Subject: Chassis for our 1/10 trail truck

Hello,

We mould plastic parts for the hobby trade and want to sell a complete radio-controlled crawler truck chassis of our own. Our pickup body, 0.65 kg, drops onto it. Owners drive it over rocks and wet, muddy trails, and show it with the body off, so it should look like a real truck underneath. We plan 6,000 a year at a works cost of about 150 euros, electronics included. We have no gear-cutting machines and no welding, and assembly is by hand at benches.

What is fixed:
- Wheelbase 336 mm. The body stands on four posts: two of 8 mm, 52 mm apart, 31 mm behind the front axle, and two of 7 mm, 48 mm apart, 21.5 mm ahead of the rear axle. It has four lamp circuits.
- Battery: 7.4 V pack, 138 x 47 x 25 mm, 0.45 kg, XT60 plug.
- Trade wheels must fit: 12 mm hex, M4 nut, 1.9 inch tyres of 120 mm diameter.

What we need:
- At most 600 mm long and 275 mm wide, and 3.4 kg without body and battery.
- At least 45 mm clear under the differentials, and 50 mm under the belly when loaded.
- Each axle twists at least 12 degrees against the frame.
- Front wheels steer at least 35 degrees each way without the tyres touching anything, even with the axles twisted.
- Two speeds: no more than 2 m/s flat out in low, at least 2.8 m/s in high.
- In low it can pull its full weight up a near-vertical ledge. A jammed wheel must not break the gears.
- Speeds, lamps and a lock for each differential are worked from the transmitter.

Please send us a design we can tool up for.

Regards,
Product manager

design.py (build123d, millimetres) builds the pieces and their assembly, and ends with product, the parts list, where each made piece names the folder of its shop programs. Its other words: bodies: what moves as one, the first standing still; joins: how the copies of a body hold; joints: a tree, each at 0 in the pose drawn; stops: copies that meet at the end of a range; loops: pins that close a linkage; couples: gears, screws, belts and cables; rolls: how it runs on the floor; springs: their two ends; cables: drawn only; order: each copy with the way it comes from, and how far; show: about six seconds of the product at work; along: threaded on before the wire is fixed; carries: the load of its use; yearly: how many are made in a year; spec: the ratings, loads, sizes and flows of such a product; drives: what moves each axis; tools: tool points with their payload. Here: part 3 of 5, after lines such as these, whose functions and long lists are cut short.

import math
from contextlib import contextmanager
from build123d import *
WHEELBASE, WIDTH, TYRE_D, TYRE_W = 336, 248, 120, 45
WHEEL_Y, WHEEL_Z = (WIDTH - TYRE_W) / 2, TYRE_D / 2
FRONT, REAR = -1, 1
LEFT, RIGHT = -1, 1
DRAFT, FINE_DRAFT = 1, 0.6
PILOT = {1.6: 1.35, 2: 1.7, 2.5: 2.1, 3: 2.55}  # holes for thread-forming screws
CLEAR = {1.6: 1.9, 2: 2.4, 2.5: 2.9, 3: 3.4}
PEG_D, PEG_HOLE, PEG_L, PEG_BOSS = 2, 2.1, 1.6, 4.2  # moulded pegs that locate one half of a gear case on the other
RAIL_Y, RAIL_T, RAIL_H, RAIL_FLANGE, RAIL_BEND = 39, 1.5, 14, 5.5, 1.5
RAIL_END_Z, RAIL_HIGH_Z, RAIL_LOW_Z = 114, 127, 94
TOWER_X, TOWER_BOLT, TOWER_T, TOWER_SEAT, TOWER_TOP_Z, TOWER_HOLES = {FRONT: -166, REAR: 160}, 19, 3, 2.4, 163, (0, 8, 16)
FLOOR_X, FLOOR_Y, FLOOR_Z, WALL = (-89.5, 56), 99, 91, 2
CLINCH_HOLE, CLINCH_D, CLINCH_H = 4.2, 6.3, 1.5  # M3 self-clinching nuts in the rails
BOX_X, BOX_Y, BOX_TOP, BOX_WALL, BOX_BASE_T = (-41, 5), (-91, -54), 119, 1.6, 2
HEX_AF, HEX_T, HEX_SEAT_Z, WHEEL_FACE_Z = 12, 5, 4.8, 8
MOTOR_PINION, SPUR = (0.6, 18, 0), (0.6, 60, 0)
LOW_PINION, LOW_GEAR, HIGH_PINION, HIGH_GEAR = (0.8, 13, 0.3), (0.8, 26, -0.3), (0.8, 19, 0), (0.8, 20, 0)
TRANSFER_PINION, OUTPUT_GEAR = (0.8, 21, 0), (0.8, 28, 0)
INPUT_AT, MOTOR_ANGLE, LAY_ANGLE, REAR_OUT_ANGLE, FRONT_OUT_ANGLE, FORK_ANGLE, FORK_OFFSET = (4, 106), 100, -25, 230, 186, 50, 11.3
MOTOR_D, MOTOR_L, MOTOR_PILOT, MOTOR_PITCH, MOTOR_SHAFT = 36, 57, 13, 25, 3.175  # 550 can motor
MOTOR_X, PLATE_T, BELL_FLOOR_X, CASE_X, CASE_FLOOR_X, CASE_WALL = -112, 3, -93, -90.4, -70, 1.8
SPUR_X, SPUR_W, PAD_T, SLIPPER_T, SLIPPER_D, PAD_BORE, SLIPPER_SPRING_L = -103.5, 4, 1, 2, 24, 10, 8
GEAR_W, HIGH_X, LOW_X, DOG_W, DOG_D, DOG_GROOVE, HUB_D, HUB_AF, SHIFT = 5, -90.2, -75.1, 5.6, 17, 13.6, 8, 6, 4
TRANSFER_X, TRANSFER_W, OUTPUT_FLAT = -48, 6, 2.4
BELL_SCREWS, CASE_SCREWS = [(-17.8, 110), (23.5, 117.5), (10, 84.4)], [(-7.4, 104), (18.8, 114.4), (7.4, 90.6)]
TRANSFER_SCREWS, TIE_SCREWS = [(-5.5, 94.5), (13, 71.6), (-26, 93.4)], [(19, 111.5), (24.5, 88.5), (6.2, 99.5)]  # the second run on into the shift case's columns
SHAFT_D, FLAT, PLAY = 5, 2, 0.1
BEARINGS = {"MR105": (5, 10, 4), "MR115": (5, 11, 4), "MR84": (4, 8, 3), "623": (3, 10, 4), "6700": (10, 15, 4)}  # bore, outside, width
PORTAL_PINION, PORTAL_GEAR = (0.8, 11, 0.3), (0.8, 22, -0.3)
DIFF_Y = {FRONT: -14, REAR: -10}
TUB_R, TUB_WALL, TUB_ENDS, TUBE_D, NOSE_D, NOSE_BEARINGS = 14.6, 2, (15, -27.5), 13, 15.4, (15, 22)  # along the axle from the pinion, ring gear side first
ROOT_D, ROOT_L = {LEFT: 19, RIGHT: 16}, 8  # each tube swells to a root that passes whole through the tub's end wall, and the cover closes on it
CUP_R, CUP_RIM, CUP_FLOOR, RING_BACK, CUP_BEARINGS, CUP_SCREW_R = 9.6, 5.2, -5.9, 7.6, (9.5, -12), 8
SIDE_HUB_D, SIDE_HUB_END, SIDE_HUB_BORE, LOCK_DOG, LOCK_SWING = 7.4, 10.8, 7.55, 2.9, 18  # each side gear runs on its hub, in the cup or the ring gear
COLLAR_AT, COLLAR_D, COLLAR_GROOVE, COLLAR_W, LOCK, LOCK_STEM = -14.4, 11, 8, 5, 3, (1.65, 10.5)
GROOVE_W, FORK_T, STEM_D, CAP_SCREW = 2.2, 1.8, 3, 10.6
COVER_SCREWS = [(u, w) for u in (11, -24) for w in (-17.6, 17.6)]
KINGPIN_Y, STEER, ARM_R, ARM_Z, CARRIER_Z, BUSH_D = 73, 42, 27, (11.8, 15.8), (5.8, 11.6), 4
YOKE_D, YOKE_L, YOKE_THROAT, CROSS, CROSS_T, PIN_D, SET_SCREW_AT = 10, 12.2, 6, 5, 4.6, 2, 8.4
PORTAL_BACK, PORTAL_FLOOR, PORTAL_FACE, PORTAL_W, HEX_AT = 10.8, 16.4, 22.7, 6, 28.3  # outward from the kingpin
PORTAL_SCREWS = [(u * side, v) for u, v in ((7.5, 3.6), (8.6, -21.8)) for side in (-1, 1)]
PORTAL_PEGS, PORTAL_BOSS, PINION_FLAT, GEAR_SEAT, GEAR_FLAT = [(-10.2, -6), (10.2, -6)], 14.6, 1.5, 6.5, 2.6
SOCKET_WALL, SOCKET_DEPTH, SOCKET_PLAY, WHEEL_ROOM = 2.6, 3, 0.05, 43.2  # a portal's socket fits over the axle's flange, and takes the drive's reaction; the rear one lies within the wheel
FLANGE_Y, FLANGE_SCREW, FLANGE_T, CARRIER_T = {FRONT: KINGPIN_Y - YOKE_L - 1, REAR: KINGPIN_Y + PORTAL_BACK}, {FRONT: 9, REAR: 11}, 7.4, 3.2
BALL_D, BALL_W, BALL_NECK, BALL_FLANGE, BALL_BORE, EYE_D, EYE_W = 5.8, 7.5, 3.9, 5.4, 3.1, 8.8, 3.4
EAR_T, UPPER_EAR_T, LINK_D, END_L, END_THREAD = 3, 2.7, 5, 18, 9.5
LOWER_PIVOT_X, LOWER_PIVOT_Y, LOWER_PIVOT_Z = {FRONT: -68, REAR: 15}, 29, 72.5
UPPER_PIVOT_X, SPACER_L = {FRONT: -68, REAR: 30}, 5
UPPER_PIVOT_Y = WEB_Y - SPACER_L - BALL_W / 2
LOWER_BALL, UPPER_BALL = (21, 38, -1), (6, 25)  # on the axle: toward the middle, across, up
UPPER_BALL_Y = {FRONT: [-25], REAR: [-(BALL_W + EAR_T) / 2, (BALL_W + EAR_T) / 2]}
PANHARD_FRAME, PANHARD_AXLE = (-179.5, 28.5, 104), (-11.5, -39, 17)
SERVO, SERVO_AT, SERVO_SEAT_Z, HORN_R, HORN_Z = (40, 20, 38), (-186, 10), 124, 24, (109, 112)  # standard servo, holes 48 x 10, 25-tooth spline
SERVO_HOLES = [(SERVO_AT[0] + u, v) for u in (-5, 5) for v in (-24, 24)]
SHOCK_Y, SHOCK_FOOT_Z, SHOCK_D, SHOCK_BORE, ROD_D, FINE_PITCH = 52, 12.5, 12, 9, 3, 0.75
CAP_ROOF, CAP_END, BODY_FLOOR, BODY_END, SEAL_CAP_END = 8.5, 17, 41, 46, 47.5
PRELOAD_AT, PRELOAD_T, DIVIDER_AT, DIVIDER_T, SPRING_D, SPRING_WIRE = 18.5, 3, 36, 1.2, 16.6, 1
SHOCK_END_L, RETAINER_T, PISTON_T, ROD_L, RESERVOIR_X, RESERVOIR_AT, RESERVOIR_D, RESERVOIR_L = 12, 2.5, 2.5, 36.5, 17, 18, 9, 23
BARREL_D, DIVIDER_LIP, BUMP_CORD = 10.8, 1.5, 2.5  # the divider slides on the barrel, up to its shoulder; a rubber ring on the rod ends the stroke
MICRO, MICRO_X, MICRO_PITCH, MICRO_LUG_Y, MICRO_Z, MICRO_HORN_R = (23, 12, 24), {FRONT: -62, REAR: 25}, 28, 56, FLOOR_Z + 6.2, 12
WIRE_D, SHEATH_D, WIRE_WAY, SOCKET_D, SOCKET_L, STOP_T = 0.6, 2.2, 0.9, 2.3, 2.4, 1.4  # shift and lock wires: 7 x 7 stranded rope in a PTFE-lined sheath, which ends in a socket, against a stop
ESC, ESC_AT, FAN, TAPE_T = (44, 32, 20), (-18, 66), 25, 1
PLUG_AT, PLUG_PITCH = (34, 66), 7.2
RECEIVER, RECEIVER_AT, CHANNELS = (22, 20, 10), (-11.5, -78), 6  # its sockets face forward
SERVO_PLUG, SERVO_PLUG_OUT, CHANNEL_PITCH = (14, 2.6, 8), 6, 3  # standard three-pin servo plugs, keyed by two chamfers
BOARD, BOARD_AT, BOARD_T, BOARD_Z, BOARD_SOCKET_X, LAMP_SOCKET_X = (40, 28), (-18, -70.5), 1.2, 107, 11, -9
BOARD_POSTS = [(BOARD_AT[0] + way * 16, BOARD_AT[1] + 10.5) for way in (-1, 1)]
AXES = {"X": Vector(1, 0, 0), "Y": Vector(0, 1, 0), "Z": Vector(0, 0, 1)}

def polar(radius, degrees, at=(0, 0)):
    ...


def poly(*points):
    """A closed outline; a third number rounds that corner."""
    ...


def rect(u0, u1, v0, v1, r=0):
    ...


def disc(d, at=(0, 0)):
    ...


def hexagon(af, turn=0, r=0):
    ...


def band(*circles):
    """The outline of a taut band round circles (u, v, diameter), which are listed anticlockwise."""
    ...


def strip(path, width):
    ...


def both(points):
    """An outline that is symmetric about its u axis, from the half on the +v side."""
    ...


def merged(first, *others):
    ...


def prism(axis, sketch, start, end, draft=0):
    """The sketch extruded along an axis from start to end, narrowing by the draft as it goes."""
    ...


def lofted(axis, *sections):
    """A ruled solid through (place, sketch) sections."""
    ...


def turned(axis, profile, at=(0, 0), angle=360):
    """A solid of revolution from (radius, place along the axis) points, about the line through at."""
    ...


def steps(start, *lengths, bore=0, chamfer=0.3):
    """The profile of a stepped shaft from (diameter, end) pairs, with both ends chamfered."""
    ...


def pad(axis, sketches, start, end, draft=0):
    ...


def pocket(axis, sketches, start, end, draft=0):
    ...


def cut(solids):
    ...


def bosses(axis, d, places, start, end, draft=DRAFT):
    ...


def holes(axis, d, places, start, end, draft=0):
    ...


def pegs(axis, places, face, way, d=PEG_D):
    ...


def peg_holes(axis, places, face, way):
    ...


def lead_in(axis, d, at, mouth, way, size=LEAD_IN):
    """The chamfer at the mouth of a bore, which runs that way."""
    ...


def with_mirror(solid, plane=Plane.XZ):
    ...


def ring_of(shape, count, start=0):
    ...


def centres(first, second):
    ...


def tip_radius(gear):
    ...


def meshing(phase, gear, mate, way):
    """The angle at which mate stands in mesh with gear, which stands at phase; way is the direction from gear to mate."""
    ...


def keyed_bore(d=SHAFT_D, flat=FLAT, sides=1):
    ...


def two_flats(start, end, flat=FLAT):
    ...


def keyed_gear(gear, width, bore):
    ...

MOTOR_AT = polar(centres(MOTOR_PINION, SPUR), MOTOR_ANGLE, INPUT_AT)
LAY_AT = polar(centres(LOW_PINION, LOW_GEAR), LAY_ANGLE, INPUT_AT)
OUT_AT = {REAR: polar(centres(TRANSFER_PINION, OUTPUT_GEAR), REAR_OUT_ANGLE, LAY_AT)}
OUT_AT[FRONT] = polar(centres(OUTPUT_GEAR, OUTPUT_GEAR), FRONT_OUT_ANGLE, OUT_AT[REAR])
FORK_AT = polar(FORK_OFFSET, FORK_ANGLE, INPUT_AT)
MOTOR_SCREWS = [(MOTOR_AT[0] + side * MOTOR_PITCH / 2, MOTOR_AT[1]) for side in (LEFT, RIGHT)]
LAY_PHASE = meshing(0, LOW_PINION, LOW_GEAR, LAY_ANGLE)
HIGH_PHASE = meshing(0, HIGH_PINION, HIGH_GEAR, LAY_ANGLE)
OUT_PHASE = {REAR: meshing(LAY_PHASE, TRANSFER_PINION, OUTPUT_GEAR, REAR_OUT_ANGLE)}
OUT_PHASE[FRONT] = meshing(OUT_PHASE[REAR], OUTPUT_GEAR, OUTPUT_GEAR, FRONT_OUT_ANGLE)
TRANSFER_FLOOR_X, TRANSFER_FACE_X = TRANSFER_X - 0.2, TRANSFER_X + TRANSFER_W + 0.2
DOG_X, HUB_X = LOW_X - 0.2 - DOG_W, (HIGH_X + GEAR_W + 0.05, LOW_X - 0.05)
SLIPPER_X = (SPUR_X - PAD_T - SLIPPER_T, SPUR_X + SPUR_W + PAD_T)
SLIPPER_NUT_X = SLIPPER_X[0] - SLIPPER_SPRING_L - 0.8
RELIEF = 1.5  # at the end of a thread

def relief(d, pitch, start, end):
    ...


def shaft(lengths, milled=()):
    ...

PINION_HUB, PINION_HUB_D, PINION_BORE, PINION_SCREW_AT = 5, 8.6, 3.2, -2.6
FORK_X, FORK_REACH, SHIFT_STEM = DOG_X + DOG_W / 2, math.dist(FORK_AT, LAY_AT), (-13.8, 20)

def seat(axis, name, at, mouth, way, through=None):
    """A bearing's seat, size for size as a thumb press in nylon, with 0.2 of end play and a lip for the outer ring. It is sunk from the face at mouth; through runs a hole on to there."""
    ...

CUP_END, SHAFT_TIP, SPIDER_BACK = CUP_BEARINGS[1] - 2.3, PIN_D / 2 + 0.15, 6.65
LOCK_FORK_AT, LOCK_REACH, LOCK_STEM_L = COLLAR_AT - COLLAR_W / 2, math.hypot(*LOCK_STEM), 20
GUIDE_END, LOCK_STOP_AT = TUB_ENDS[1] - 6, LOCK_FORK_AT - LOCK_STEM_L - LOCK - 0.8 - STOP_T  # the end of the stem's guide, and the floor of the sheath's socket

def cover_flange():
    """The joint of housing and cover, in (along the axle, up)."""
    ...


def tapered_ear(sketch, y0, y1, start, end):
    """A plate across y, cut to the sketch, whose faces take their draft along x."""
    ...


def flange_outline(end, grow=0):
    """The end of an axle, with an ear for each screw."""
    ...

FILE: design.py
def axle_housing(end):
    """Drawn as the front one stands; the rear one is its own mirror image in x."""
    mid, (a, b), r, flange = DIFF_Y[end], TUB_ENDS, TUB_R + TUB_WALL, FLANGE_Y[end]
    (lx, ly, lz), (ux, uz) = LOWER_BALL, UPPER_BALL
    behind = prism("X", rect(-200, 200, -50, 50), 0, 60)
    across = lambda sketch: sketch.mirror(Plane.YZ).translate((mid, 0))  # from (along the axle, up) to (y, z)
    with BuildPart() as housing:
        add(prism("Y", disc(2 * r), -90, 90) & prism("X", rect(mid - a - TUB_WALL, mid - b + 4, -r - 1, r + 1, 3), 0, r + 1, DRAFT))
        cut(prism("X", rect(mid - a - 9, mid - CUP_BEARINGS[0] - 2.1, -r - 2, r + 2), r + 2, 6.8, DRAFT) - prism("Y", disc(19.6), -90, 90))
        pad("X", across(cover_flange()), 0, 2)
        bosses("X", 5.2, [(mid - u, w) for u, w in COVER_SCREWS], 2, 7.8)
        bosses("X", NOSE_D + 0.5, (mid, 0), r - 4, NOSE_BEARINGS[1] + 4)
        mouth = prism("X", rect(mid - a, mid - b, -r, r), 0, -r, -FINE_DRAFT)
        for side, inner, outer in ((LEFT, mid - a, mid - a - TUB_WALL), (RIGHT, mid - b, mid - b + 4)):
            root, tube, tip = ROOT_D[side] / 2, TUBE_D / 2, side * (flange - 1)
            add(turned("Y", [(0, inner), (root, inner), (root, outer + side), (tube, outer + side * ROOT_L), (tube, tip), (0, tip)]) - mouth)
            outline = flange_outline(end)
            add(lofted("Y", (side * flange, outline), (side * (flange - FLANGE_T), outline)) & prism("Z", poly((-20, side * flange), (-20, side * (flange - FLANGE_T + 0.3)), (0, side * (flange - FLANGE_T)), (20, side * (flange - FLANGE_T + 0.3)), (20, side * flange)), -9, 9))
            for y in (ly - BALL_W / 2 - EAR_T + 0.2, ly + BALL_W / 2 - 0.2):
                add(tapered_ear(band((0, 0, TUBE_D - 0.4), (lx, lz, 8)), *sorted((side * (y - 0.4 * (y < ly)), side * (y + EAR_T + 0.4 * (y > ly)))), 0, lx + 5))
            pad("X", band((side * SHOCK_Y, 3, 6.6), (side * SHOCK_Y, SHOCK_FOOT_Z, 6.4)), BALL_W / 2, BALL_W / 2 + 4, DRAFT)
            bosses("X", 6.4, (side * SHOCK_Y, SHOCK_FOOT_Z), BALL_W / 2, BALL_W / 2 + 8.6)
            pad("X", rect(side * SHOCK_Y - 3.4, side * SHOCK_Y + 3.4, 2, 7.5), 0, BALL_W / 2 + 0.1, FINE_DRAFT)
        balls = UPPER_BALL_Y[end]
        for y in [balls[0] - (BALL_W + EAR_T) / 2, *[y + (BALL_W + EAR_T) / 2 for y in balls]]:
            add(tapered_ear(poly((0, r - 2), (0, uz + 4, 3), (ux + 4, uz + 4, 3.9), (13, 8), (5, 8)), y - EAR_T / 2 - 0.05, y + EAR_T / 2 + 0.05, 0, 14))
        if end == FRONT:
            add(prism("Y", band((0, 0, TUBE_D - 0.8), (4.4, -0.2, 11)), mid - a - 3, mid - a - 1) & behind)
            px, py, pz = PANHARD_AXLE
            pad("X", band((py, 3, 7), (py, pz, 6.6)), 0, -3.2, DRAFT)
            bosses("X", 6.5, (py, pz), 0, px + BALL_W / 2)
            pad("X", band((py, 3, 7), (py, pz, 6.6)), 0, 1.4, DRAFT)
            holes("X", PILOT[3], (py, pz), 2, px)
        sx, sz = LOCK_STEM
        stop = mid - LOCK_STOP_AT
        guide, anchor = (rect(y0, y1, TUBE_D / 2 - 2, sz + 3.2) for y0, y1 in ((mid - b + 3, mid - GUIDE_END), (stop - STOP_T, stop + SOCKET_L)))
        pad("X", [guide, anchor], 0, 5, DRAFT)
        pad("X", anchor, 0, -1.2, DRAFT)
        pocket("Y", poly((-1, sz - 1.7), (sx + 1.65, sz - 1.62, 1.6), (sx + 1.65, sz + 1.62, 1.6), (-1, sz + 1.7)), mid - b - 1, mid - GUIDE_END + 0.1)  # the cover closes this guide
        holes("Y", SOCKET_D, LOCK_STEM, stop, stop + SOCKET_L + 1)
        pocket("Y", rect(-2, sx + WIRE_WAY / 2, sz - WIRE_WAY / 2, sz + WIRE_WAY / 2), stop - STOP_T - 1, stop + SOCKET_L + 1)
        tub = prism("Y", disc(2 * TUB_R), -90, 90) & prism("X", rect(mid - a, mid - b, -r, r), 0, r, FINE_DRAFT)
        saddles = [prism("X", rect(mid - u1, mid - u0, -r, r), r, 0, FINE_DRAFT) for u0, u1 in ((CUP_BEARINGS[0] - 0.2, a + 1), (CUP_BEARINGS[1] - 1.2, CUP_BEARINGS[1] + 4.2))]
        cut(tub - saddles)
        for at, lip in zip(CUP_BEARINGS, (1, -1)):
            cut([prism("Y", disc(d), mid - at - 2 + lip * 3, mid - at - 2 - lip * reach) & behind for d, reach in ((15, 2.05), (13.2, 3.4))])
            holes("X", PILOT[2], [(mid - at - 2 - lip * 0.5, way * CAP_SCREW) for way in (-1, 1)], -1, 6)
        holes("X", 12.4, (mid, 0), 8, NOSE_BEARINGS[0] - 0.2)
        seat("X", "MR115", (mid, 0), NOSE_BEARINGS[0] - 0.2, 1, NOSE_BEARINGS[1] + 1)
        holes("X", BEARINGS["MR115"][1], (mid, 0), NOSE_BEARINGS[1], NOSE_BEARINGS[1] + 5)
        lead_in("X", BEARINGS["MR115"][1], (mid, 0), NOSE_BEARINGS[1] + 4, -1)
        holes("X", PILOT[2], [(mid - u, w) for u, w in COVER_SCREWS], -1, 6.7)
        for side, inner in ((LEFT, mid - a + 0.5), (RIGHT, mid - b - 0.5)):
            holes("Y", 10, (0, 0), side * flange, side * (flange - 3))
            holes("Y", 8, (0, 0), side * (flange - 3), inner, FINE_DRAFT)
            holes("Y", PILOT[2.5], [(way * FLANGE_SCREW[end], 0) for way in (-1, 1)], side * flange, side * (flange - FLANGE_T - 0.1))
            holes("Y", CLEAR[3], (lx, lz), side * (ly - 8), side * (ly + 8))
            holes("X", PILOT[3], (side * SHOCK_Y, SHOCK_FOOT_Z), 0, 13)
        holes("Y", CLEAR[3], (ux, uz), balls[0] - 8, balls[-1] + 8)
        if end == REAR:
            mirror(about=Plane.YZ, mode=Mode.REPLACE)
    return housing.part


def make_front_axle_housing():
    return axle_housing(FRONT)


def make_rear_axle_housing():
    return axle_housing(REAR)


def half_shaft(end, side):
    """From the middle of the differential outward."""
    kingpin = KINGPIN_Y - side * DIFF_Y[end]
    inner = two_flats(0, -COLLAR_AT + COLLAR_W + LOCK + 1 if side == RIGHT else SIDE_HUB_END + 1)
    if end == FRONT:
        return (SHAFT_TIP, (SHAFT_D, kingpin - YOKE_THROAT)), inner + two_flats(kingpin - YOKE_L + 0.5, kingpin)
    return (SHAFT_TIP, *[(d, kingpin + z) for d, z in PORTAL_SHAFT[1:]]), inner + two_flats(kingpin + PORTAL_FLOOR, kingpin + PORTAL_FACE + 1, PINION_FLAT)


def make_left_front_half_shaft():
    return shaft(*half_shaft(FRONT, LEFT))


def make_right_front_half_shaft():
    return shaft(*half_shaft(FRONT, RIGHT))


def make_left_rear_half_shaft():
    return shaft(*half_shaft(REAR, LEFT))


def make_right_rear_half_shaft():
    return shaft(*half_shaft(REAR, RIGHT))


# ======== Portals: origin where the kingpin crosses the axle's line, +z outward, +y up ========
PORTAL_DROP = centres(PORTAL_PINION, PORTAL_GEAR)
AXLE_Z = WHEEL_Z + PORTAL_DROP
PORTAL_SHAFT = (YOKE_THROAT, (SHAFT_D, PORTAL_FLOOR), (4, PORTAL_FACE + 0.1), (3, PORTAL_FACE + 4.1))
PORTAL_FLATS = two_flats(0, YOKE_L - 0.5) + two_flats(PORTAL_FLOOR, PORTAL_FACE + 1, PINION_FLAT)
STUB_AXLE = (PORTAL_FLOOR - 4.1, (SHAFT_D, PORTAL_FLOOR - 0.1), (GEAR_SEAT, PORTAL_FACE + 0.1), (SHAFT_D, HEX_AT + HEX_T - 0.4), (4, 42.5))
STUB_FLATS, HEX_PIN_AT = two_flats(PORTAL_FLOOR - 1, PORTAL_FACE + 1, GEAR_FLAT), HEX_AT + 1.1
PORTAL_LOW = (0, -PORTAL_DROP)


def portal_outline(grow):
    return band((0, 0, 2 * (tip_radius(PORTAL_PINION) + 0.45 + grow)), (*PORTAL_LOW, 2 * (tip_radius(PORTAL_GEAR) + 0.5 + grow)))


def portal_flange():
    return merged(portal_outline(CASE_WALL), *[disc(4.6, at) for at in PORTAL_SCREWS], *[disc(PEG_BOSS, at) for at in PORTAL_PEGS])


def portal_case(hand):
    """The inner half of a portal: a knuckle of that hand, or with hand 0 the rear one."""
    back, (low, top) = PORTAL_FLOOR - 2, ARM_Z
    with BuildPart() as case:
        pad("Z", portal_flange(), back, PORTAL_FACE, FINE_DRAFT)
        bosses("Z", PORTAL_BOSS, PORTAL_LOW, back, PORTAL_BACK)
        if hand:
            face = 5.2
            bosses("Z", 15.3, (0, 0), back, face)
            pad("Z", poly((-5.5, 4), (5.5, 4), (4.6, top + 0.1), (-4.6, top + 0.1)), face + 3, face)
            pad("Z", poly((-5.3, 4), (5.3, 4), (5.1, 8.1), (-5.1, 8.1)), face + 3, back, FINE_DRAFT)
            arm = merged(band((0, 0, 8.6), (hand * ARM_R, 0, 7.6)), poly((-4.3 * hand, 0), (-4.4 * hand, face + 3), (5 * hand, face + 3), (18 * hand, 2), (18 * hand, 0)))
            add(prism("Y", arm, low - 1, top + 1) & prism("Z", rect(-40, 40, low - 0.08, top + 0.08), face + 3, -5, FINE_DRAFT))
            add(prism("Y", band((0, 0, 8.6), (0, back + 1, 9.4)), -low + 1, -top - 1) & prism("Z", rect(-9, 9, -top - 0.15, -low + 0.15), back, -5, FINE_DRAFT))
            holes("Z", 11.6, (0, 0), face, YOKE_L - 1, DRAFT)
            holes("Y", BUSH_D + 0.15, (0, 0), low - 1, top + 1)
            holes("Y", BUSH_D + 0.15, (0, 0), -low + 1, -top - 1)
            holes("Y", CLEAR[3], (hand * ARM_R, 0), low - 1, top + 1)
        else:
            ears = [(way * FLANGE_SCREW[REAR], 0) for way in (1, -1)]
            pad("Z", flange_outline(REAR, SOCKET_WALL) & disc(WHEEL_ROOM, PORTAL_LOW), back, PORTAL_BACK - SOCKET_DEPTH, FINE_DRAFT)
            pocket("Z", flange_outline(REAR, SOCKET_PLAY), PORTAL_BACK - SOCKET_DEPTH, PORTAL_BACK)
            bosses("Z", 9.9, (0, 0), PORTAL_BACK, PORTAL_BACK - 1.5, 0)
            holes("Z", CLEAR[2.5], ears, PORTAL_BACK, back)
        pocket("Z", portal_outline(0), PORTAL_FACE, PORTAL_FLOOR, FINE_DRAFT)
        holes("Z", PILOT[2], PORTAL_SCREWS, PORTAL_FACE, PORTAL_FACE - 6.8)
        peg_holes("Z", PORTAL_PEGS, PORTAL_FACE, -1)
        seat("Z", "MR115", (0, 0), PORTAL_FLOOR, -1, PORTAL_BACK - 2)
        seat("Z", "MR115", PORTAL_LOW, PORTAL_FLOOR, -1)
    return case.part


def make_left_knuckle():
    return portal_case(-1)


def make_right_knuckle():
    return portal_case(1)


def make_rear_portal_case():
    return portal_case(0)


def make_portal_cover():
    outer = PORTAL_FACE + 2
    with BuildPart() as cover:
        pad("Z", portal_flange(), PORTAL_FACE, outer)
        pad("Z", merged(disc(PORTAL_BOSS - 1.4), disc(PORTAL_BOSS, PORTAL_LOW)), outer, HEX_AT - 0.3, DRAFT)
        pegs("Z", PORTAL_PEGS, PORTAL_FACE, -1)
        pad("Z", [strip([polar(6, a, PORTAL_LOW), polar(10.5, a, PORTAL_LOW)], 1.4) for a in (0, 40, 140, 180, 270)], outer, outer + 1.6, 5)
        holes("Z", CLEAR[2], PORTAL_SCREWS, PORTAL_FACE, outer + 1)
        seat("Z", "623", (0, 0), PORTAL_FACE, 1)
        seat("Z", "MR115", PORTAL_LOW, PORTAL_FACE, 1, outer + 4)
    return cover.part


def make_knuckle_carrier():
    back, (low, top) = FLANGE_Y[FRONT] - KINGPIN_Y, CARRIER_Z
    ears = [(way * FLANGE_SCREW[FRONT], 0) for way in (1, -1)]
    with BuildPart() as carrier:
        pad("Z", both([(-14.7, 0), (-14.7, 3.6, 3), (-5, top + 0.15, 2), (5, top + 0.15, 2), (14.7, 3.6, 3), (14.7, 0)]), back, back + CARRIER_T, DRAFT)
        pad("Z", flange_outline(FRONT, SOCKET_WALL) - flange_outline(FRONT, SOCKET_PLAY), back, back - SOCKET_DEPTH)
        add(with_mirror(prism("Y", band((0, 0, 8), (0, back, 9.4)), 0, 12) & prism("Z", rect(-9, 9, low - 0.14, top + 0.14), back, 5, FINE_DRAFT)))
        holes("Z", 10.05, (0, 0), back, back + 1)
        holes("Z", YOKE_D + 1, (0, 0), back + 1, back + CARRIER_T)
        holes("Z", CLEAR[2.5], ears, back, back + CARRIER_T)
        holes("Y", PILOT[2.5], (0, 0), -top - 1, top + 1)
    return carrier.part


KINGPIN_BUSH, KINGPIN_BORE = (0, (BUSH_D, ARM_Z[1] + 0.15 - CARRIER_Z[1])), 2.6


def bush(lengths, bore):
    with BuildPart() as piece:
        add(turned("Z", steps(*lengths, bore=bore, chamfer=0.2)))
    return piece.part


def make_kingpin_bush():
    return bush(KINGPIN_BUSH, KINGPIN_BORE)


def make_portal_shaft():
    return shaft(PORTAL_SHAFT, PORTAL_FLATS)


def make_portal_pinion():
    return keyed_gear(PORTAL_PINION, PORTAL_W, keyed_bore(4, PINION_FLAT, 2))


def make_portal_gear():
    return keyed_gear(PORTAL_GEAR, PORTAL_W, keyed_bore(GEAR_SEAT, GEAR_FLAT, 2))


def make_stub_axle():
    with BuildPart() as piece:
        add(shaft(STUB_AXLE, STUB_FLATS))
        relief(4, 0.7, STUB_AXLE[-2][1], STUB_AXLE[-2][1] + RELIEF)
        holes("X", PIN_D + PLAY, (0, HEX_PIN_AT), -4, 4)
    return piece.part


def make_wheel_hex():
    with BuildPart() as hub:
        pad("Z", hexagon(HEX_AF, r=0.5) - disc(SHAFT_D + PLAY), 0, HEX_T)
        pocket("Z", rect(-7, 7, -PIN_D / 2 - 0.05, PIN_D / 2 + 0.05), 0, HEX_PIN_AT + PIN_D / 2 - HEX_AT)
    return hub.part


# ======== Links ========
def on_axle(end, toward, y, up):
    return Vector(end * (WHEELBASE / 2 - toward), y, AXLE_Z + up)


def arm_ball(side, above):
    return on_axle(FRONT, -ARM_R, side * KINGPIN_Y, ARM_Z[1] + BALL_W / 2 if above else ARM_Z[0] - BALL_W / 2)


def lower_link(end, side):
    return Vector(LOWER_PIVOT_X[end], side * LOWER_PIVOT_Y, LOWER_PIVOT_Z), on_axle(end, LOWER_BALL[0], side * LOWER_BALL[1], LOWER_BALL[2])


def upper_link(end, side):
    return Vector(UPPER_PIVOT_X[end], side * UPPER_PIVOT_Y, RAIL_LOW_Z), on_axle(end, UPPER_BALL[0], UPPER_BALL_Y[end][side > 0], UPPER_BALL[1])


HORN_BALL = Vector(SERVO_AT[0] - HORN_R, SERVO_AT[1], HORN_Z[0] - BALL_W / 2)
LINKS = {"Front lower link": lower_link(FRONT, LEFT), "Rear lower link": lower_link(REAR, LEFT), "Front upper link": upper_link(FRONT, LEFT), "Rear upper link": upper_link(REAR, LEFT),
         "Track bar": (Vector(PANHARD_FRAME), on_axle(FRONT, *PANHARD_AXLE)), "Tie rod": (arm_ball(LEFT, False), arm_ball(RIGHT, False)), "Drag link": (HORN_BALL, arm_ball(LEFT, True))}

def link_lengths(name):
    """A link's rod between its two ends, with the M4 stud on each; the middle is the origin."""
    half = (LINKS[name][1] - LINKS[name][0]).length / 2 - END_L
    return -half - END_THREAD, (4, -half), (LINK_D, half), (4, half + END_THREAD)


def make_link(name):
    lengths = link_lengths(name)
    with BuildPart() as rod:
        add(shaft(lengths))
        for way in (-1, 1):
            relief(4, 0.7, way * lengths[2][1], way * (lengths[2][1] + RELIEF))
    return rod.part


def eye():
    """A ring about y that snaps over a ball, flared so that the ball can tilt."""
    seat_r, grip = BALL_D / 2 + 0.04, 1
    lip = math.sqrt(seat_r**2 - grip**2)
    return turned("Y", [(EYE_D / 2, 0), (EYE_D / 2 - 0.15, EYE_W / 2, 0.4), (0, EYE_W / 2), (0, -EYE_W / 2), (EYE_D / 2 - 0.15, -EYE_W / 2, 0.4)]), merged(
        Solid.make_sphere(seat_r, Plane.XZ), turned("Y", [(0, -2.5), (lip + 1.5, -2.5), (lip - 0.01, -grip), (lip - 0.01, grip), (lip + 1.5, 2.5), (0, 2.5)]))


def rod_end(length, d, thread, depth):
    """Origin in the ball, whose axis is y; the shank runs along +z."""
    ring, socket = eye()
    with BuildPart() as end:
        add(ring)
        add(turned("Z", [(0, 3), (EYE_W / 2 - 0.1, 3), (EYE_W / 2 + 0.2, length - depth - 1.4), (d / 2, length - depth + 1.4), (d / 2, length), (0, length)]))
        pad("Y", poly((-3.2, 2), (3.2, 2), (2.2, length - depth + 1), (-2.2, length - depth + 1)), -1.2, 1.2)
        cut(socket)
        holes("Z", thread, (0, 0), length, length - depth)
    return end.part


END_DEPTH, SHOCK_END_DEPTH = END_THREAD + 1.7, 7.2  # of the tapped holes


def make_rod_end():
    return rod_end(END_L, 6.6, 4, END_DEPTH)


def make_shock_end():
    return rod_end(SHOCK_END_L, 5.8, 3, SHOCK_END_DEPTH)


BALL_END = [(BALL_NECK / 2, BALL_W / 2 - 1), (BALL_FLANGE / 2, BALL_W / 2 - 0.25), (BALL_FLANGE / 2, BALL_W / 2)]


def make_ball():
    """Each end flares to a flange, which spreads the bolt's clamp over the nylon and still passes the eye."""
    with BuildPart() as ball:
        Sphere(BALL_D / 2)
        add(turned("Z", [(0, -BALL_W / 2), *[(r, -z) for r, z in BALL_END[::-1]], *BALL_END, (0, BALL_W / 2)]))
        holes("Z", BALL_BORE, (0, 0), -BALL_W, BALL_W)
    return ball.part


LINK_SPACER = (0, (6, SPACER_L))


def make_link_spacer():
    return bush(LINK_SPACER, BALL_BORE)


# ======== Shocks: origin in the top eye, whose axis is y; the rod leaves along -z ========
SEAL_CHAMBER, SEAL_DEPTH, SEAL_THREAD, PASSAGE_Z = 5.6, 3.6, 10, -6.4
STUD_SEAL, STUD_SEAL_CORD, STUD_SEAL_BORE = 5, 1, 6.6  # an O-ring in the thread relief of the reservoir
SEAL_LEAD, SEAL_LEAD_ANGLE, SEAL_LEAD_R = 1, 18, 0.5  # the ring, oiled, enters the cap by a lead-in to ISO 3601-2; a land on the reservoir keeps it beyond
STUD_THREAD_AT = SEAL_LEAD + RELIEF
CAP_SEAL, CAP_SEAL_CORD, CAP_SPIGOT, O_RING_CORD = 9, 1, (SHOCK_BORE - 0.2, 1.1), 1.5  # the cap's O-ring lies round a spigot of the roof, where the body's plain nose squeezes it by a fifth
CAP_THREADS = [(SHOCK_D, (0, 0), -CAP_END, -CAP_ROOF - 2.25), (6, (RESERVOIR_X, 0), STUD_THREAD_AT - RESERVOIR_AT, -CAP_ROOF - 1.15)]  # diameter, place, mouth, end
SHOCK_BODY = (-CAP_ROOF - 0.8 * CAP_SEAL_CORD, (11, -12), (SHOCK_D, -28), (11.8, DIVIDER_LIP - DIVIDER_AT), (BARREL_D, -BODY_FLOOR - 0.5), (SEAL_THREAD, -BODY_END))
SHOCK_ROD = (SHOCK_END_L - 6, (ROD_D, SHOCK_END_L + ROD_L), (2, SHOCK_END_L + ROD_L + PISTON_T + 2.6))  # from the lower eye
SEAL_CAP = (-BODY_FLOOR - 1.8, (SHOCK_D, -SEAL_CAP_END))
COLLAR_RING, COLLAR_RING_CORD, COLLAR_RING_GROOVE = 11.5, 1, (13.6, -2.3, -1)  # an O-ring whose friction keeps the setting; its groove's diameter and ends
PRELOAD_COLLAR = (0, (17.6, -PRELOAD_T), (SPRING_D - 2 * SPRING_WIRE - 0.3, -PRELOAD_T - 1.5))


def shock_cap_blank():
    ring, socket = eye()
    with BuildPart() as cap:
        add(ring)
        add(turned("Z", [(0, -3.2), (1.5, -3.2), (2.4, -4.6), (7.6, -5.4, 1.2), (7.6, -CAP_END), (0, -CAP_END)]))
        pad("Y", poly((-3.4, -2), (3.4, -2), (5, -5.6), (-5, -5.6)), -1.2, 1.2)
        add(turned("X", [(0, 0), (2.7, 0), (2.7, RESERVOIR_X + 6.5), (0, RESERVOIR_X + 6.5)], (0, PASSAGE_Z - 0.2)))
        add(turned("Z", [(0, -3.4), (RESERVOIR_D / 2, -3.4, 1.2), (RESERVOIR_D / 2, -RESERVOIR_AT), (0, -RESERVOIR_AT)], (RESERVOIR_X, 0)))
        cut(socket)
        for d, centre, mouth, _ in CAP_THREADS:
            holes("Z", d - FINE_PITCH, centre, mouth, -CAP_ROOF)
        bosses("Z", CAP_SPIGOT[0], (0, 0), -CAP_ROOF, -CAP_ROOF - CAP_SPIGOT[1], 0)
        bore, mouth = STUD_SEAL_BORE / 2, STUD_SEAL_BORE / 2 + SEAL_LEAD * math.tan(math.radians(SEAL_LEAD_ANGLE))
        seal_room = turned("Z", [(0, 0), (mouth, 0), (bore, SEAL_LEAD, SEAL_LEAD_R), (bore, STUD_THREAD_AT), (0, STUD_THREAD_AT)])
        cut(seal_room.translate((RESERVOIR_X, 0, -RESERVOIR_AT)))
        holes("Z", 4, [(0, 0), (RESERVOIR_X, 0)], -CAP_END, PASSAGE_Z + 0.9)
        holes("X", PILOT[2], (0, PASSAGE_Z), RESERVOIR_X + 7, 0, 0.5)
    return cap.part


def make_shock_cap():
    with BuildPart() as cap:
        add(shock_cap_blank())
        for thread in CAP_THREADS:
            holes("Z", *thread)
    return cap.part


def make_shock_body():
    with BuildPart() as body:
        add(shaft(SHOCK_BODY))
        holes("Z", SHOCK_BORE, (0, 0), 0, -BODY_FLOOR)
        holes("Z", ROD_D + PLAY, (0, 0), 0, -BODY_END)
        holes("Z", SEAL_CHAMBER, (0, 0), -BODY_END, -BODY_END + SEAL_DEPTH)
    return body.part


def make_seal_cap():
    with BuildPart() as cap:
        add(turned("Z", steps(*SEAL_CAP, bore=ROD_D + 0.2)))
        holes("Z", SEAL_THREAD, (0, 0), 0, -BODY_END)
    return cap.part


def make_preload_collar():
    with BuildPart() as collar:
        add(turned("Z", steps(*PRELOAD_COLLAR, bore=SHOCK_D)))
        holes("Z", COLLAR_RING_GROOVE[0], (0, 0), *COLLAR_RING_GROOVE[1:])
    return collar.part


RESERVOIR, RESERVOIR_BORE, RESERVOIR_FLOOR = (7.3, (6, SEAL_LEAD), (STUD_SEAL_BORE - PLAY, 0), (RESERVOIR_D, -RESERVOIR_L)), 3.5, 3 - RESERVOIR_L
RESERVOIR_GROOVES, RESERVOIR_GROOVE, RESERVOIR_CORE = [-2 - 2.5 * k for k in range(8)], 1.2, 7.4


def make_reservoir():
    with BuildPart() as can:
        add(shaft(RESERVOIR))
        relief(6, FINE_PITCH, SEAL_LEAD, STUD_THREAD_AT)
        cut([prism("Z", disc(RESERVOIR_D + 1) - disc(RESERVOIR_CORE), z, z - RESERVOIR_GROOVE) for z in RESERVOIR_GROOVES])
        holes("Z", RESERVOIR_BORE, (0, 0), RESERVOIR[0], RESERVOIR_FLOOR)
    return can.part


def make_shock_rod():
    return shaft(SHOCK_ROD)


def make_piston():
    with BuildPart() as piston:
        pad("Z", disc(SHOCK_BORE - 0.2) - disc(2.1), 0, PISTON_T)
        holes("Z", 1.2, [(-2.95, 0), (2.95, 0)], 0, PISTON_T)
    return piston.part


def make_spring_retainer():
    inner = SPRING_D / 2 - SPRING_WIRE - 0.15
    with BuildPart() as retainer:
        add(turned("Z", [(ROD_D / 2 + 0.1, 0), (3.05, 0), (3.05, -2.5), (4.4, -2.5), (5, -1), (8.8, -1), (8.8, 0.5), (inner, 0.5), (inner - 0.1, RETAINER_T), (inner - 1.6, RETAINER_T), (inner - 1.7, 1.2), (3.4, 1.2),
                         (3.3, RETAINER_T), (ROD_D / 2 + 0.1, RETAINER_T)]))
    return retainer.part


def make_spring_divider():
    inner, bore, low = SPRING_D / 2 - SPRING_WIRE - 0.15, BARREL_D / 2 + 0.15, -DIVIDER_T - DIVIDER_LIP
    with BuildPart() as divider:
        add(turned("Z", [(bore, DIVIDER_LIP), (inner, DIVIDER_LIP), (inner, 0), (8.8, 0), (8.8, -DIVIDER_T), (inner, -DIVIDER_T), (inner, low), (bore, low)]))
    return divider.part


def shock_ends(end, side):
    return Vector(TOWER_X[end], side * SHOCK_Y, TOWER_TOP_Z), on_axle(end, 0, side * SHOCK_Y, SHOCK_FOOT_Z)


SHOCK_L = {end: (shock_ends(end, LEFT)[0] - shock_ends(end, LEFT)[1]).length for end in (FRONT, REAR)}
MAIN_SPRING_L = SHOCK_L[FRONT] - SHOCK_END_L - 0.5 - DIVIDER_AT - DIVIDER_T
# Dual rate: at the bare chassis' height the divider meets the body's shoulder. In bump only the main spring works, at 0.42 N/mm,
# so battery and body sink the truck by half of its 13 mm; in droop both springs work, at 0.23 N/mm, and stay seated.
SAG = 6.5
SPRINGS = {  # wire, outside, active coils, free length, fitted length
    "Tender spring": (SPRING_WIRE, SPRING_D, 5, 24.5, DIVIDER_AT - PRELOAD_AT - PRELOAD_T),
    "Main spring": (SPRING_WIRE, SPRING_D, 6.25, 40, MAIN_SPRING_L),
    "Slipper spring": (1.3, 8.6, 2.5, 9.8, SLIPPER_SPRING_L),
    "Shift spring": (0.45, 4.4, 10, 15.2, CASE_FLOOR_X - FORK_X - FORK_T / 2),
    "Lock spring": (0.45, 4.4, 8, 13, LOCK_FORK_AT - FORK_T / 2 - TUB_ENDS[1] - 0.03)}


def make_spring(name):
    wire, outside, _, _, fitted = SPRINGS[name]
    with BuildPart() as spring:
        pad("Z", disc(outside) - disc(outside - 2 * wire), 0, fitted)
    return spring.part


# ======== Bought parts ========
BUTTON_HEADS = {1.6: (3, 1, 1.3), 2: (3.6, 1.3, 1.3), 2.5: (4.7, 1.4, 1.5), 3: (5.7, 1.65, 2)}  # diameter, height, key
PITCHES = {1.6: 0.35, 2: 0.4, 2.5: 0.45, 3: 0.5, 4: 0.7}
NUTS = {2: (4, 1.6), 3: (5.5, 4), 4: (7, 5)}  # across flats, height


def make_screw(d, length):
    head, height, key = BUTTON_HEADS[d]
    with BuildPart() as screw:
        add(turned("Z", [(0, -length), (0.38 * d, -length), (d / 2, 0.12 * d - length), (d / 2, 0), (head / 2, 0), (head / 2, 0.2 * height), (0.42 * head, 0.6 * height), (0.28 * head, height), (0, height)]))
        pocket("Z", hexagon(key), height, 0.3 * height)
    return screw.part


def make_set_screw():
    with BuildPart() as screw:
        add(turned("Z", [(0, -3), (1.15, -3), (1.5, -2.65), (1.5, 0), (0, 0)]))
        pocket("Z", hexagon(1.5), 0, -1.2)
    return screw.part


def make_nut(d):
    af, height = NUTS[d]
    with BuildPart() as nut:
        pad("Z", hexagon(af), 0, height if d == 2 else 0.62 * height)
        add(turned("Z", [(0, 0), (0.47 * af, 0), (0.47 * af, 0.8 * height), (0.4 * af, height), (0, height)]))
        holes("Z", d, (0, 0), 0, height)
    return nut.part


def make_clinch_nut():
    """Its head bears at z = 0; the knurled shank points to -z."""
    with BuildPart() as nut:
        add(turned("Z", steps(0.1 - RAIL_T, (CLINCH_HOLE + 0.04, 0), (CLINCH_D, CLINCH_H), bore=3, chamfer=0.2)))
    return nut.part


def make_washer():
    with BuildPart() as washer:
        pad("Z", disc(9) - disc(4.3), 0, 0.8)
    return washer.part


def make_dowel(length):
    return shaft((0, (PIN_D, length)))


def make_o_ring(bore, cord=O_RING_CORD):
    with BuildPart() as ring:
        Torus((bore + cord) / 2, cord / 2)
    return ring.part


def make_bearing_ring(name, outer):
    bore, outside, width = BEARINGS[name]
    split = bore + 0.3 * (outside - bore)
    with BuildPart() as ring:
        add(turned("Z", steps(0, (outside, width), bore=split + 0.1, chamfer=0.15) if outer else steps(0, (split, width), bore=bore, chamfer=0)))
    return ring.part


def make_motor():
    """550 can: its face is z = 0, and the shaft points to +z."""
    with BuildPart() as can:
        add(turned("Z", steps(-MOTOR_L - 3, (10, -MOTOR_L), (MOTOR_D, -40), (MOTOR_D + 1.2, -12), (MOTOR_D, 0), (MOTOR_PILOT, PLATE_T), bore=MOTOR_SHAFT + 0.1)))
        pad("Z", [rect(side * 13 - 0.3, side * 13 + 0.3, -2, 2) for side in (-1, 1)], -MOTOR_L, -MOTOR_L - 5)
        pocket("Z", ring_of(rect(MOTOR_D / 2 - 1.5, MOTOR_D, -4, 4), 4, 45), -MOTOR_L + 5, -MOTOR_L + 12)
        holes("Z", 3, [(side * MOTOR_PITCH / 2, 0) for side in (-1, 1)], 0, -6)
    return can.part


def make_motor_rotor():
    return shaft((-MOTOR_L - 3, (MOTOR_SHAFT, 13.5)), [(PLATE_T + 0.2, 14, 1.3, 0)])


def make_steering_servo():
    """Its lugs lie on z = 0; the output points down, at y = 10."""
    (length, width, height), drop = SERVO, 8
    with BuildPart() as case:
        pad("Z", rect(-width / 2, width / 2, -length / 2, length / 2, 1.5), -drop, height - drop)
        pad("Z", rect(-9, 9, -27, 27, 2), 0, 2.5)
        bosses("Z", 13, (0, SERVO_AT[1]), -drop, -drop - 1, 0)
        holes("Z", 4.2, [(x - SERVO_AT[0], y) for x, y in SERVO_HOLES], 0, 2.5)
        holes("Z", 6, (0, SERVO_AT[1]), -drop - 1, -drop + 5)
    return case.part


def spline_shaft(d, length, screw):
    """A servo's output: its end is z = 0."""
    with BuildPart() as output:
        bosses("Z", d, (0, 0), 0, -length, 0)
        holes("Z", screw, (0, 0), 0, -6)
    return output.part


def make_steering_horn():
    """The shaft's end seats at z = 0; the arm points to +x."""
    with BuildPart() as horn:
        pad("Z", band((0, 0, 10), (HORN_R, 0, 6.5)), -1, 2)
        bosses("Z", 10, (0, 0), -1, -3.6, 0)
        holes("Z", 5.9, (0, 0), 0, -4)
        holes("Z", 3.2, (0, 0), 0, 2)
        bosses("Z", 6.4, (HORN_R, 0), -1, -3, 0)
        holes("Z", 3, (HORN_R, 0), -3, 2)
    return horn.part


MICRO_SHAFT_X = 5.5


def make_micro_servo():
    """Its lugs lie on z = 0; the output points down, at x = 5.5."""
    (length, width, height), drop = MICRO, 6
    with BuildPart() as case:
        pad("Z", rect(-length / 2, length / 2, -width / 2, width / 2, 1), -drop, height - drop)
        pad("Z", rect(-16.2, 16.2, -width / 2, width / 2, 1), 0, 2)
        bosses("Z", 10, (MICRO_SHAFT_X, 0), -drop, -drop - 1, 0)
        bosses("Z", 2.2, [(u * 9.5, v * 4.2) for u in (-1, 1) for v in (-1, 1)], height - drop, height - drop + 0.5, 0)
        holes("Z", 2.2, [(way * MICRO_PITCH / 2, 0) for way in (-1, 1)], 0, 2)
        holes("Z", 4.9, (MICRO_SHAFT_X, 0), -drop - 1, -drop + 4)
    return case.part


def make_micro_horn():
    """A servo saver: the splined hub drives the arm through a C-shaped spring, which opens at 10 N on the wire."""
    with BuildPart() as horn:
        pad("Z", band((0, 0, 7), (MICRO_HORN_R, 0, 4.4)), -0.8, 1)
        bosses("Z", 7, (0, 0), -0.8, -2.6, 0)
        pad("Z", disc(9.6) - rect(-6, -3, -1, 1), -0.8, -2.4)
        holes("Z", 4.8, (0, 0), 0, -3)
        holes("Z", 2.2, (0, 0), 0, 1)
        holes("Z", 1.2, (MICRO_HORN_R, 0), -1, 1)
    return horn.part


FAN_SCREWS = [(u * 10 + 2, v * 10 - 3) for u in (-1, 1) for v in (-1, 1)]


def make_controller():
    length, width, height = ESC
    with BuildPart() as case:
        pad("Z", rect(-length / 2, length / 2, -width / 2, width / 2, 2), 0, height)
        pad("Z", [rect(-13, 17, y - 0.7, y + 0.7) for y in range(-15, 12, 3)], height, height + 7)
        bosses("Z", 4.6, FAN_SCREWS, height, height + 7, 0)
        pad("Z", rect(-length / 2 + 1, -15, 4, 14, 1), height, height + 7)
        holes("Z", 2, FAN_SCREWS, height + 7, height + 1)
    return case.part


def make_fan():
    with BuildPart() as fan:
        pad("Z", rect(-FAN / 2, FAN / 2, -FAN / 2, FAN / 2, 2.5) - disc(FAN - 2), 0, 8)
        bosses("Z", 14, (0, 0), 1, 8, 0)
        pad("Z", ring_of(rect(6, FAN / 2 - 0.5, -0.7, 0.7), 4, 20), 7, 8)
        add(ring_of(prism("X", strip([(-2.6, 1.5), (2.6, 6)], 0.6), 6, FAN / 2 - 1.9), 7))
        holes("Z", 2.3, [(u * 10, v * 10) for u in (-1, 1) for v in (-1, 1)], 0, 8)
    return fan.part


def make_block(length, width, height):
    """A plain bought block that stands on z = 0: a foam seal or a pad of foam tape."""
    with BuildPart() as block:
        pad("Z", rect(-length / 2, length / 2, -width / 2, width / 2, 1.5), 0, height)
    return block.part


CHANNEL_Y = [CHANNEL_PITCH * (k - (CHANNELS - 1) / 2) for k in range(CHANNELS)]
PLUGS_X, LEAD_Z = RECEIVER_AT[0] - RECEIVER[0] / 2 - SERVO_PLUG_OUT, FLOOR_Z + BOX_BASE_T + TAPE_T + RECEIVER[2] / 2
CHANNEL_AT = [(PLUGS_X, RECEIVER_AT[1] + y, LEAD_Z) for y in CHANNEL_Y]


def servo_plug_outline(y=0, grow=0):
    w, h = SERVO_PLUG[1] / 2 + grow, SERVO_PLUG[2] / 2 + grow
    return poly((y - w, -h), (y + w - 0.6, -h), (y + w, 0.6 - h), (y + w, h - 0.6), (y + w - 0.6, h), (y - w, h))


def make_servo_plug():
    """Its lead leaves at the origin; it mates toward +x."""
    with BuildPart() as plug:
        pad("X", servo_plug_outline(), 0, SERVO_PLUG[0])
    return plug.part


def make_receiver():
    length, _, height = RECEIVER
    with BuildPart() as case:
        pad("Z", rect(-length / 2, length / 2, -RECEIVER[1] / 2, RECEIVER[1] / 2, 0.5), 0, height)
        pocket("X", [servo_plug_outline(y, -0.02).translate((0, height / 2)) for y in CHANNEL_Y], -length / 2, SERVO_PLUG[0] - SERVO_PLUG_OUT - length / 2)
    return case.part


def make_battery_plug():
    """XT60, lying on z = 0; it mates toward +x."""
    with BuildPart() as plug:
        pad("X", poly((-7.8, 0), (5.5, 0), (7.8, 2.3), (7.8, 5.8), (5.5, 8.1), (-7.8, 8.1)), 0, 16)
        pocket("X", poly((-6.8, 1), (5, 1), (6.8, 2.7), (6.8, 5.4), (5, 7.1), (-6.8, 7.1)), 16, 9)
        bosses("X", 3.5, [(way * PLUG_PITCH / 2, 4) for way in (-1, 1)], 9, 15, 0)
    return plug.part


def make_aerial():
    with BuildPart() as aerial:
        route = Wire([Edge.make_line((0, 0, -7), (0, 0, 4)), Edge.make_tangent_arc((0, 0, 4), (0, 0, 1), (-8, 9, 50))])
        add(Solid.sweep(disc(1.5).translate((0, 0, -7)), route))
        bosses("Z", 3, (0, 0), -6.6, -7.6, 0)  # its collar bears under the lid
    return aerial.part


def make_light_board():
    """The light module's board."""
    with BuildPart() as board:
        pad("Z", rect(-BOARD[0] / 2, BOARD[0] / 2, -BOARD[1] / 2, BOARD[1] / 2), 0, BOARD_T)
        holes("Z", 2.2, [(x - BOARD_AT[0], y - BOARD_AT[1]) for x, y in BOARD_POSTS], 0, BOARD_T)
    return board.part


# ======== Assembly: each step places a copy, gives it to a body and takes its turn in the order ========
PLACES, BODIES, JOINS, ORDER, JOINTS, LOOPS, COUPLES, STOPS, SEATED, DRIVES = {}, {"frame": []}, [], [], [], [], [], [], [], []
BENCH = [(ORDER, Location(), "frame")]  # the steps, frame and body of what is being built
X, Y, Z = AXES.values()
NAME = {FRONT: "front", REAR: "rear"}
HAND = {LEFT: "left", RIGHT: "right"}
CORNERS = [(end, side) for end in (FRONT, REAR) for side in (LEFT, RIGHT)]
FLIP = Rot(180, 0, 0)


def at(origin, z=Z, x=None):
    z = Vector(z)
    return Plane(origin, x_dir=x if x is not None else (Y if abs(z.normalized().X) > 0.9 else X), z_dir=z).location


def heading(place, way):
    return (place * Pos(way)).position - place.position


def listed(vector):
    return [round(v, 4) + 0 for v in vector]


def move(place, way):
    """How a piece comes: one vector, or a list of them from its place outward, in the piece's frame."""
    if isinstance(way, list):
        return {"path": [listed(heading(place, leg)) for leg in way]}
    return {"from": listed(heading(place, way).normalized()), "travel": round(Vector(way).length, 1)} if way else {}


def copy_of(piece, place, body):
    PLACES.setdefault(piece, []).append(BENCH[-1][1] * place)
    name = f"{piece}-{len(PLACES[piece])}"
    BODIES.setdefault(body or BENCH[-1][2], []).append(name)
    return name


def step(names, place, way, **words):
    BENCH[-1][0].append({"put": names, **(move(BENCH[-1][1] * place, way) if BENCH[-1][0] else {}), **words})


def put(piece, place=Location(), way=Z * 30, body=None, **words):
    name = copy_of(piece, place, body)
    step([name], place, way, **words)
    return name


def put_all(piece, places, way, body=None):
    names = [copy_of(piece, place, body) for place in places]
    step(names, places[0], way)
    return names


def put_unit(fixed, moving, place, way, moving_body, offset=Location()):
    names = [copy_of(fixed, place, None), copy_of(moving, place * offset, moving_body)]
    step(names, place, way)
    return names


@contextmanager
def group(name, place=Location(), way=Z * 30, body=None):
    """What is built aside first, in its own frame."""
    own = []
    BENCH.append((own, BENCH[-1][1] * place, body or BENCH[-1][2]))
    yield BENCH[-1][1]
    BENCH.pop()
    BENCH[-1][0].append({"group": name, "steps": own})
    step(["@" + name], place, way)


def screws(piece, points, out, body=None):
    """Screws whose heads bear at those points; out is the way that the heads face."""
    return put_all(piece, [at(p, out) for p in points], Z * (float(piece.rpartition("x")[2]) + 1), body)


def seen_from(place, *legs):
    """Moves that are given in the bench's frame, in the frame of a piece."""
    return [heading(place.inverse(), leg) for leg in legs]


def bolt(length, head, out, grip, body=None, nut_way=()):
    """A bolt and its nut; a nut with a way of its own is held in place first."""
    nut = at(Vector(head) - out * grip, -out)
    if nut_way:
        put("Locknut M3", nut, seen_from(nut, *nut_way), body)
    screws(f"Bolt M3x{length}", [head], out, body)
    if not nut_way:
        put("Locknut M3", nut, Z * (length - grip + 1), body)


def bearing(kind, place, way, shaft_body):
    return put_unit(f"Bearing {kind} outer ring", f"Bearing {kind} inner ring", place, Z * way, shaft_body)


def set_screw(yoke, body=None):
    put("Set screw", yoke * at((YOKE_D / 2, 0, SET_SCREW_AT), X), Z * 4, body)


def joint(name, kind, on, place, axis=Z, moves=None, **words):
    JOINTS.append({"name": name, "type": kind, "on": on, "moves": moves or name, "at": listed(place.position), "axis": listed(heading(place, axis)), **words})


def loop(first, second, place, axis=None):
    LOOPS.append({"between": [first, second], "at": listed(place.position), **({"axis": listed(heading(place, axis))} if axis else {"type": "ball"})})


def trunnions(cross, body, yoke):
    """The pins in a yoke's two ears close a loop on their cross."""
    for way in (-1, 1):
        loop(cross, body, yoke * Pos(0, way * (CROSS + PIN_D) / 4, 0), Y)


def fork_in_groove(fork_body, collar, place, reach):
    """A fork, which stands at place, straddles the groove of a collar."""
    LOOPS.append({"between": [fork_body, collar], "type": "slot", "at": listed((place * Pos(-reach, 0, 0)).position), "axis": listed(heading(place, Z)), "along": listed(heading(place, X))})


def couple(follows, drive, ratio, follower, driver):
    COUPLES.append({"follows": follows, "drive": drive, "ratio": ratio, "between": [follower, driver]})


def seated(spring, name, place, first, second):
    SEATED.append({"copy": spring, "from": [first, listed(place.position)], "to": [second, listed((place * Pos(0, 0, SPRINGS[name][-1])).position)]})


def turn_of(frame, place):
    """The angle of a place's x axis about the frame's z axis."""
    way = heading(frame.inverse() * place, X)
    return math.degrees(math.atan2(way.Y, way.X))


def cardan(yoke, onward):
    """The places of the cross and of the second yoke, whose hub points onward."""
    first = heading(yoke, Y)
    second = onward.cross(first).normalized()
    return at(yoke.position, second.cross(first), second), at(yoke.position, onward, second.cross(onward))


def universal_joint(first, cross, second, bodies):
    """Two yokes on a cross; bodies names the body of each of the three."""
    yoke = put("Yoke", first, body=bodies[0])
    put("Joint cross", cross, [heading(cross.inverse() * first, -Z * 10)], bodies[1])
    JOINS.append([put("Knurled pin 2x10", first * at(-Y * YOKE_D / 2, Y), Z * 11, bodies[0]), yoke, "press"])
    yoke = put("Yoke", second, Z * 12, bodies[2])
    JOINS.extend([put("Knurled pin 2x4", second * at(Y * way * (PIN_D / 2 + PLAY), Y * way), Z * 5, bodies[2]), yoke, "press"] for way in (-1, 1))


def on_shaft(x, centre, phase=0):
    return at((x, *centre), X) * Rot(0, 0, phase)


def across_x(x, points):
    return [(x, *p) for p in points]


# ---- Gearbox
def build_gearbox():
    put("Bell housing")
    bearing("MR105", on_shaft(CASE_X - 4.1, INPUT_AT), 8, "input shaft")
    bearing("MR105", on_shaft(CASE_X - 4.1, LAY_AT), 8, "layshaft")
    put("Input shaft", on_shaft(0, INPUT_AT), Z * 36, "input shaft")
    high_pinion = put("High pinion", on_shaft(HIGH_X, INPUT_AT), Z * 26, "input shaft")
    high_gear = put("High gear", on_shaft(HIGH_X, LAY_AT, HIGH_PHASE), Z * 30, "high gear")
    put("Layshaft", on_shaft(0, LAY_AT, LAY_PHASE), Z * 30, "layshaft")
    fork_place = at((FORK_X, *FORK_AT), X, (0, FORK_AT[0] - LAY_AT[0], FORK_AT[1] - LAY_AT[1]))
    with group("dog and fork", way=X * 58):
        put("Dog ring", on_shaft(DOG_X, LAY_AT, LAY_PHASE), body="dog ring")
        put("Shift fork", fork_place, X * 14, "shift fork")
    spring = fork_place * Pos(0, 0, FORK_T / 2)
    seated(put("Shift spring", spring, Z * 21), "Shift spring", spring, "shift fork", "frame")
    low_gear = put("Low gear", on_shaft(LOW_X, LAY_AT, LAY_PHASE), Z * 40, "layshaft")
    low_pinion = put("Low pinion", on_shaft(LOW_X, INPUT_AT), Z * 40, "input shaft")
    with group("shift case", way=X * 54):
        put("Shift case")
        bearing("MR84", on_shaft(CASE_FLOOR_X + 0.1, INPUT_AT), -24, "input shaft")
        bearing("MR105", on_shaft(CASE_FLOOR_X + 0.1, LAY_AT), -25, "layshaft")
    screws("Screw M2x8", across_x(BELL_FLOOR_X, CASE_SCREWS), -X)
    slipper = [("Slipper plate", SLIPPER_X[1]), ("Slipper pad", SPUR_X + SPUR_W), ("Spur gear", SPUR_X), ("Slipper pad", SPUR_X - PAD_T), ("Slipper plate", SLIPPER_X[0]),
               ("Slipper spring", SLIPPER_X[0] - SLIPPER_SPRING_L), ("Washer M4", SLIPPER_NUT_X)]
    for piece, x in slipper:
        put(piece, on_shaft(x, INPUT_AT), -Z * 28, "input shaft")
    seated("Slipper spring-1", "Slipper spring", on_shaft(SLIPPER_X[0] - SLIPPER_SPRING_L, INPUT_AT), "input shaft", "input shaft")
    put("Locknut M4", on_shaft(SLIPPER_NUT_X, INPUT_AT) * FLIP, Z * 8, "input shaft")
    phase = meshing(0, SPUR, MOTOR_PINION, MOTOR_ANGLE)
    with group("motor", way=-X * 26):
        put("Motor plate", on_shaft(MOTOR_X, (0, 0)))
        motor = put_unit("Motor", "Motor rotor", on_shaft(MOTOR_X, MOTOR_AT), -Z * 18, "motor", Rot(0, 0, phase))
        screws("Bolt M3x6", across_x(MOTOR_X + PLATE_T, MOTOR_SCREWS), X)
        pinion = put("Motor pinion", on_shaft(SPUR_X - 0.2, MOTOR_AT, phase), Z * 12, "motor")
        put("Set screw", on_shaft(SPUR_X - 0.2, MOTOR_AT, phase) * at((PINION_HUB_D / 2, 0, PINION_SCREW_AT), X), Z * 4, "motor")
    screws("Screw M2x8", across_x(MOTOR_X, BELL_SCREWS), -X)
    with group("transfer case", way=X * 18):
        put("Transfer case")
        for end in (FRONT, REAR):
            bearing("MR105", on_shaft(TRANSFER_FLOOR_X - 4.1, OUT_AT[end]), 12, f"{NAME[end]} output")
    transfer = put("Transfer pinion", on_shaft(TRANSFER_X, LAY_AT, LAY_PHASE), Z * 12, "layshaft")
    gears = {}
    for end in (FRONT, REAR):
        middle = on_shaft(TRANSFER_X + TRANSFER_W / 2, OUT_AT[end], OUT_PHASE[end])
        put("Output shaft", middle * (FLIP if end == FRONT else Location()), Z * end * 22, f"{NAME[end]} output")
        gears[end] = put("Output gear", middle * Pos(0, 0, -TRANSFER_W / 2), Z * 18, f"{NAME[end]} output")
    with group("transfer cover", way=X * 14):
        put("Transfer cover")
        bearing("MR84", on_shaft(TRANSFER_FACE_X + 0.1, LAY_AT), -6, "layshaft")
        for end in (FRONT, REAR):
            bearing("MR105", on_shaft(TRANSFER_FACE_X + 0.1, OUT_AT[end]), -6, f"{NAME[end]} output")
    screws("Screw M2x8", across_x(TRANSFER_FACE_X + 2, TRANSFER_SCREWS), X)
    screws("Screw M2x20", across_x(TRANSFER_FACE_X + 2, TIE_SCREWS), X)
    for name, centre in (("motor", MOTOR_AT), ("input shaft", INPUT_AT), ("layshaft", LAY_AT), ("high gear", LAY_AT), ("rear output", OUT_AT[REAR]), ("front output", OUT_AT[FRONT])):
        joint(name, "hinge", "frame", on_shaft({"motor": MOTOR_X, "input shaft": CASE_X}.get(name, TRANSFER_X if "output" in name else HIGH_X), centre))
    couple("input shaft", "motor", -MOTOR_PINION[1] / SPUR[1], "Spur gear-1", pinion)
    couple("layshaft", "input shaft", -LOW_PINION[1] / LOW_GEAR[1], low_gear, low_pinion)
    couple("high gear", "input shaft", -HIGH_PINION[1] / HIGH_GEAR[1], high_gear, high_pinion)
    couple("rear output", "layshaft", -TRANSFER_PINION[1] / OUTPUT_GEAR[1], gears[REAR], transfer)
    couple("front output", "rear output", -1, gears[FRONT], gears[REAR])
    joint("shift fork", "slide", "frame", fork_place, range=[-SHIFT, 0])
    joint("dog ring", "slide", "layshaft", on_shaft(FORK_X, LAY_AT))
    fork_in_groove("shift fork", "dog ring", fork_place, FORK_REACH)
    DRIVES.append({"joint": "motor", "by": motor, "rated": 0.05, "peak": 0.3, "speed": 87000})


# ---- Driveshafts
def diff_frame(end):
    return at(on_axle(end, 0, DIFF_Y[end], 0), -Y, -X * end)
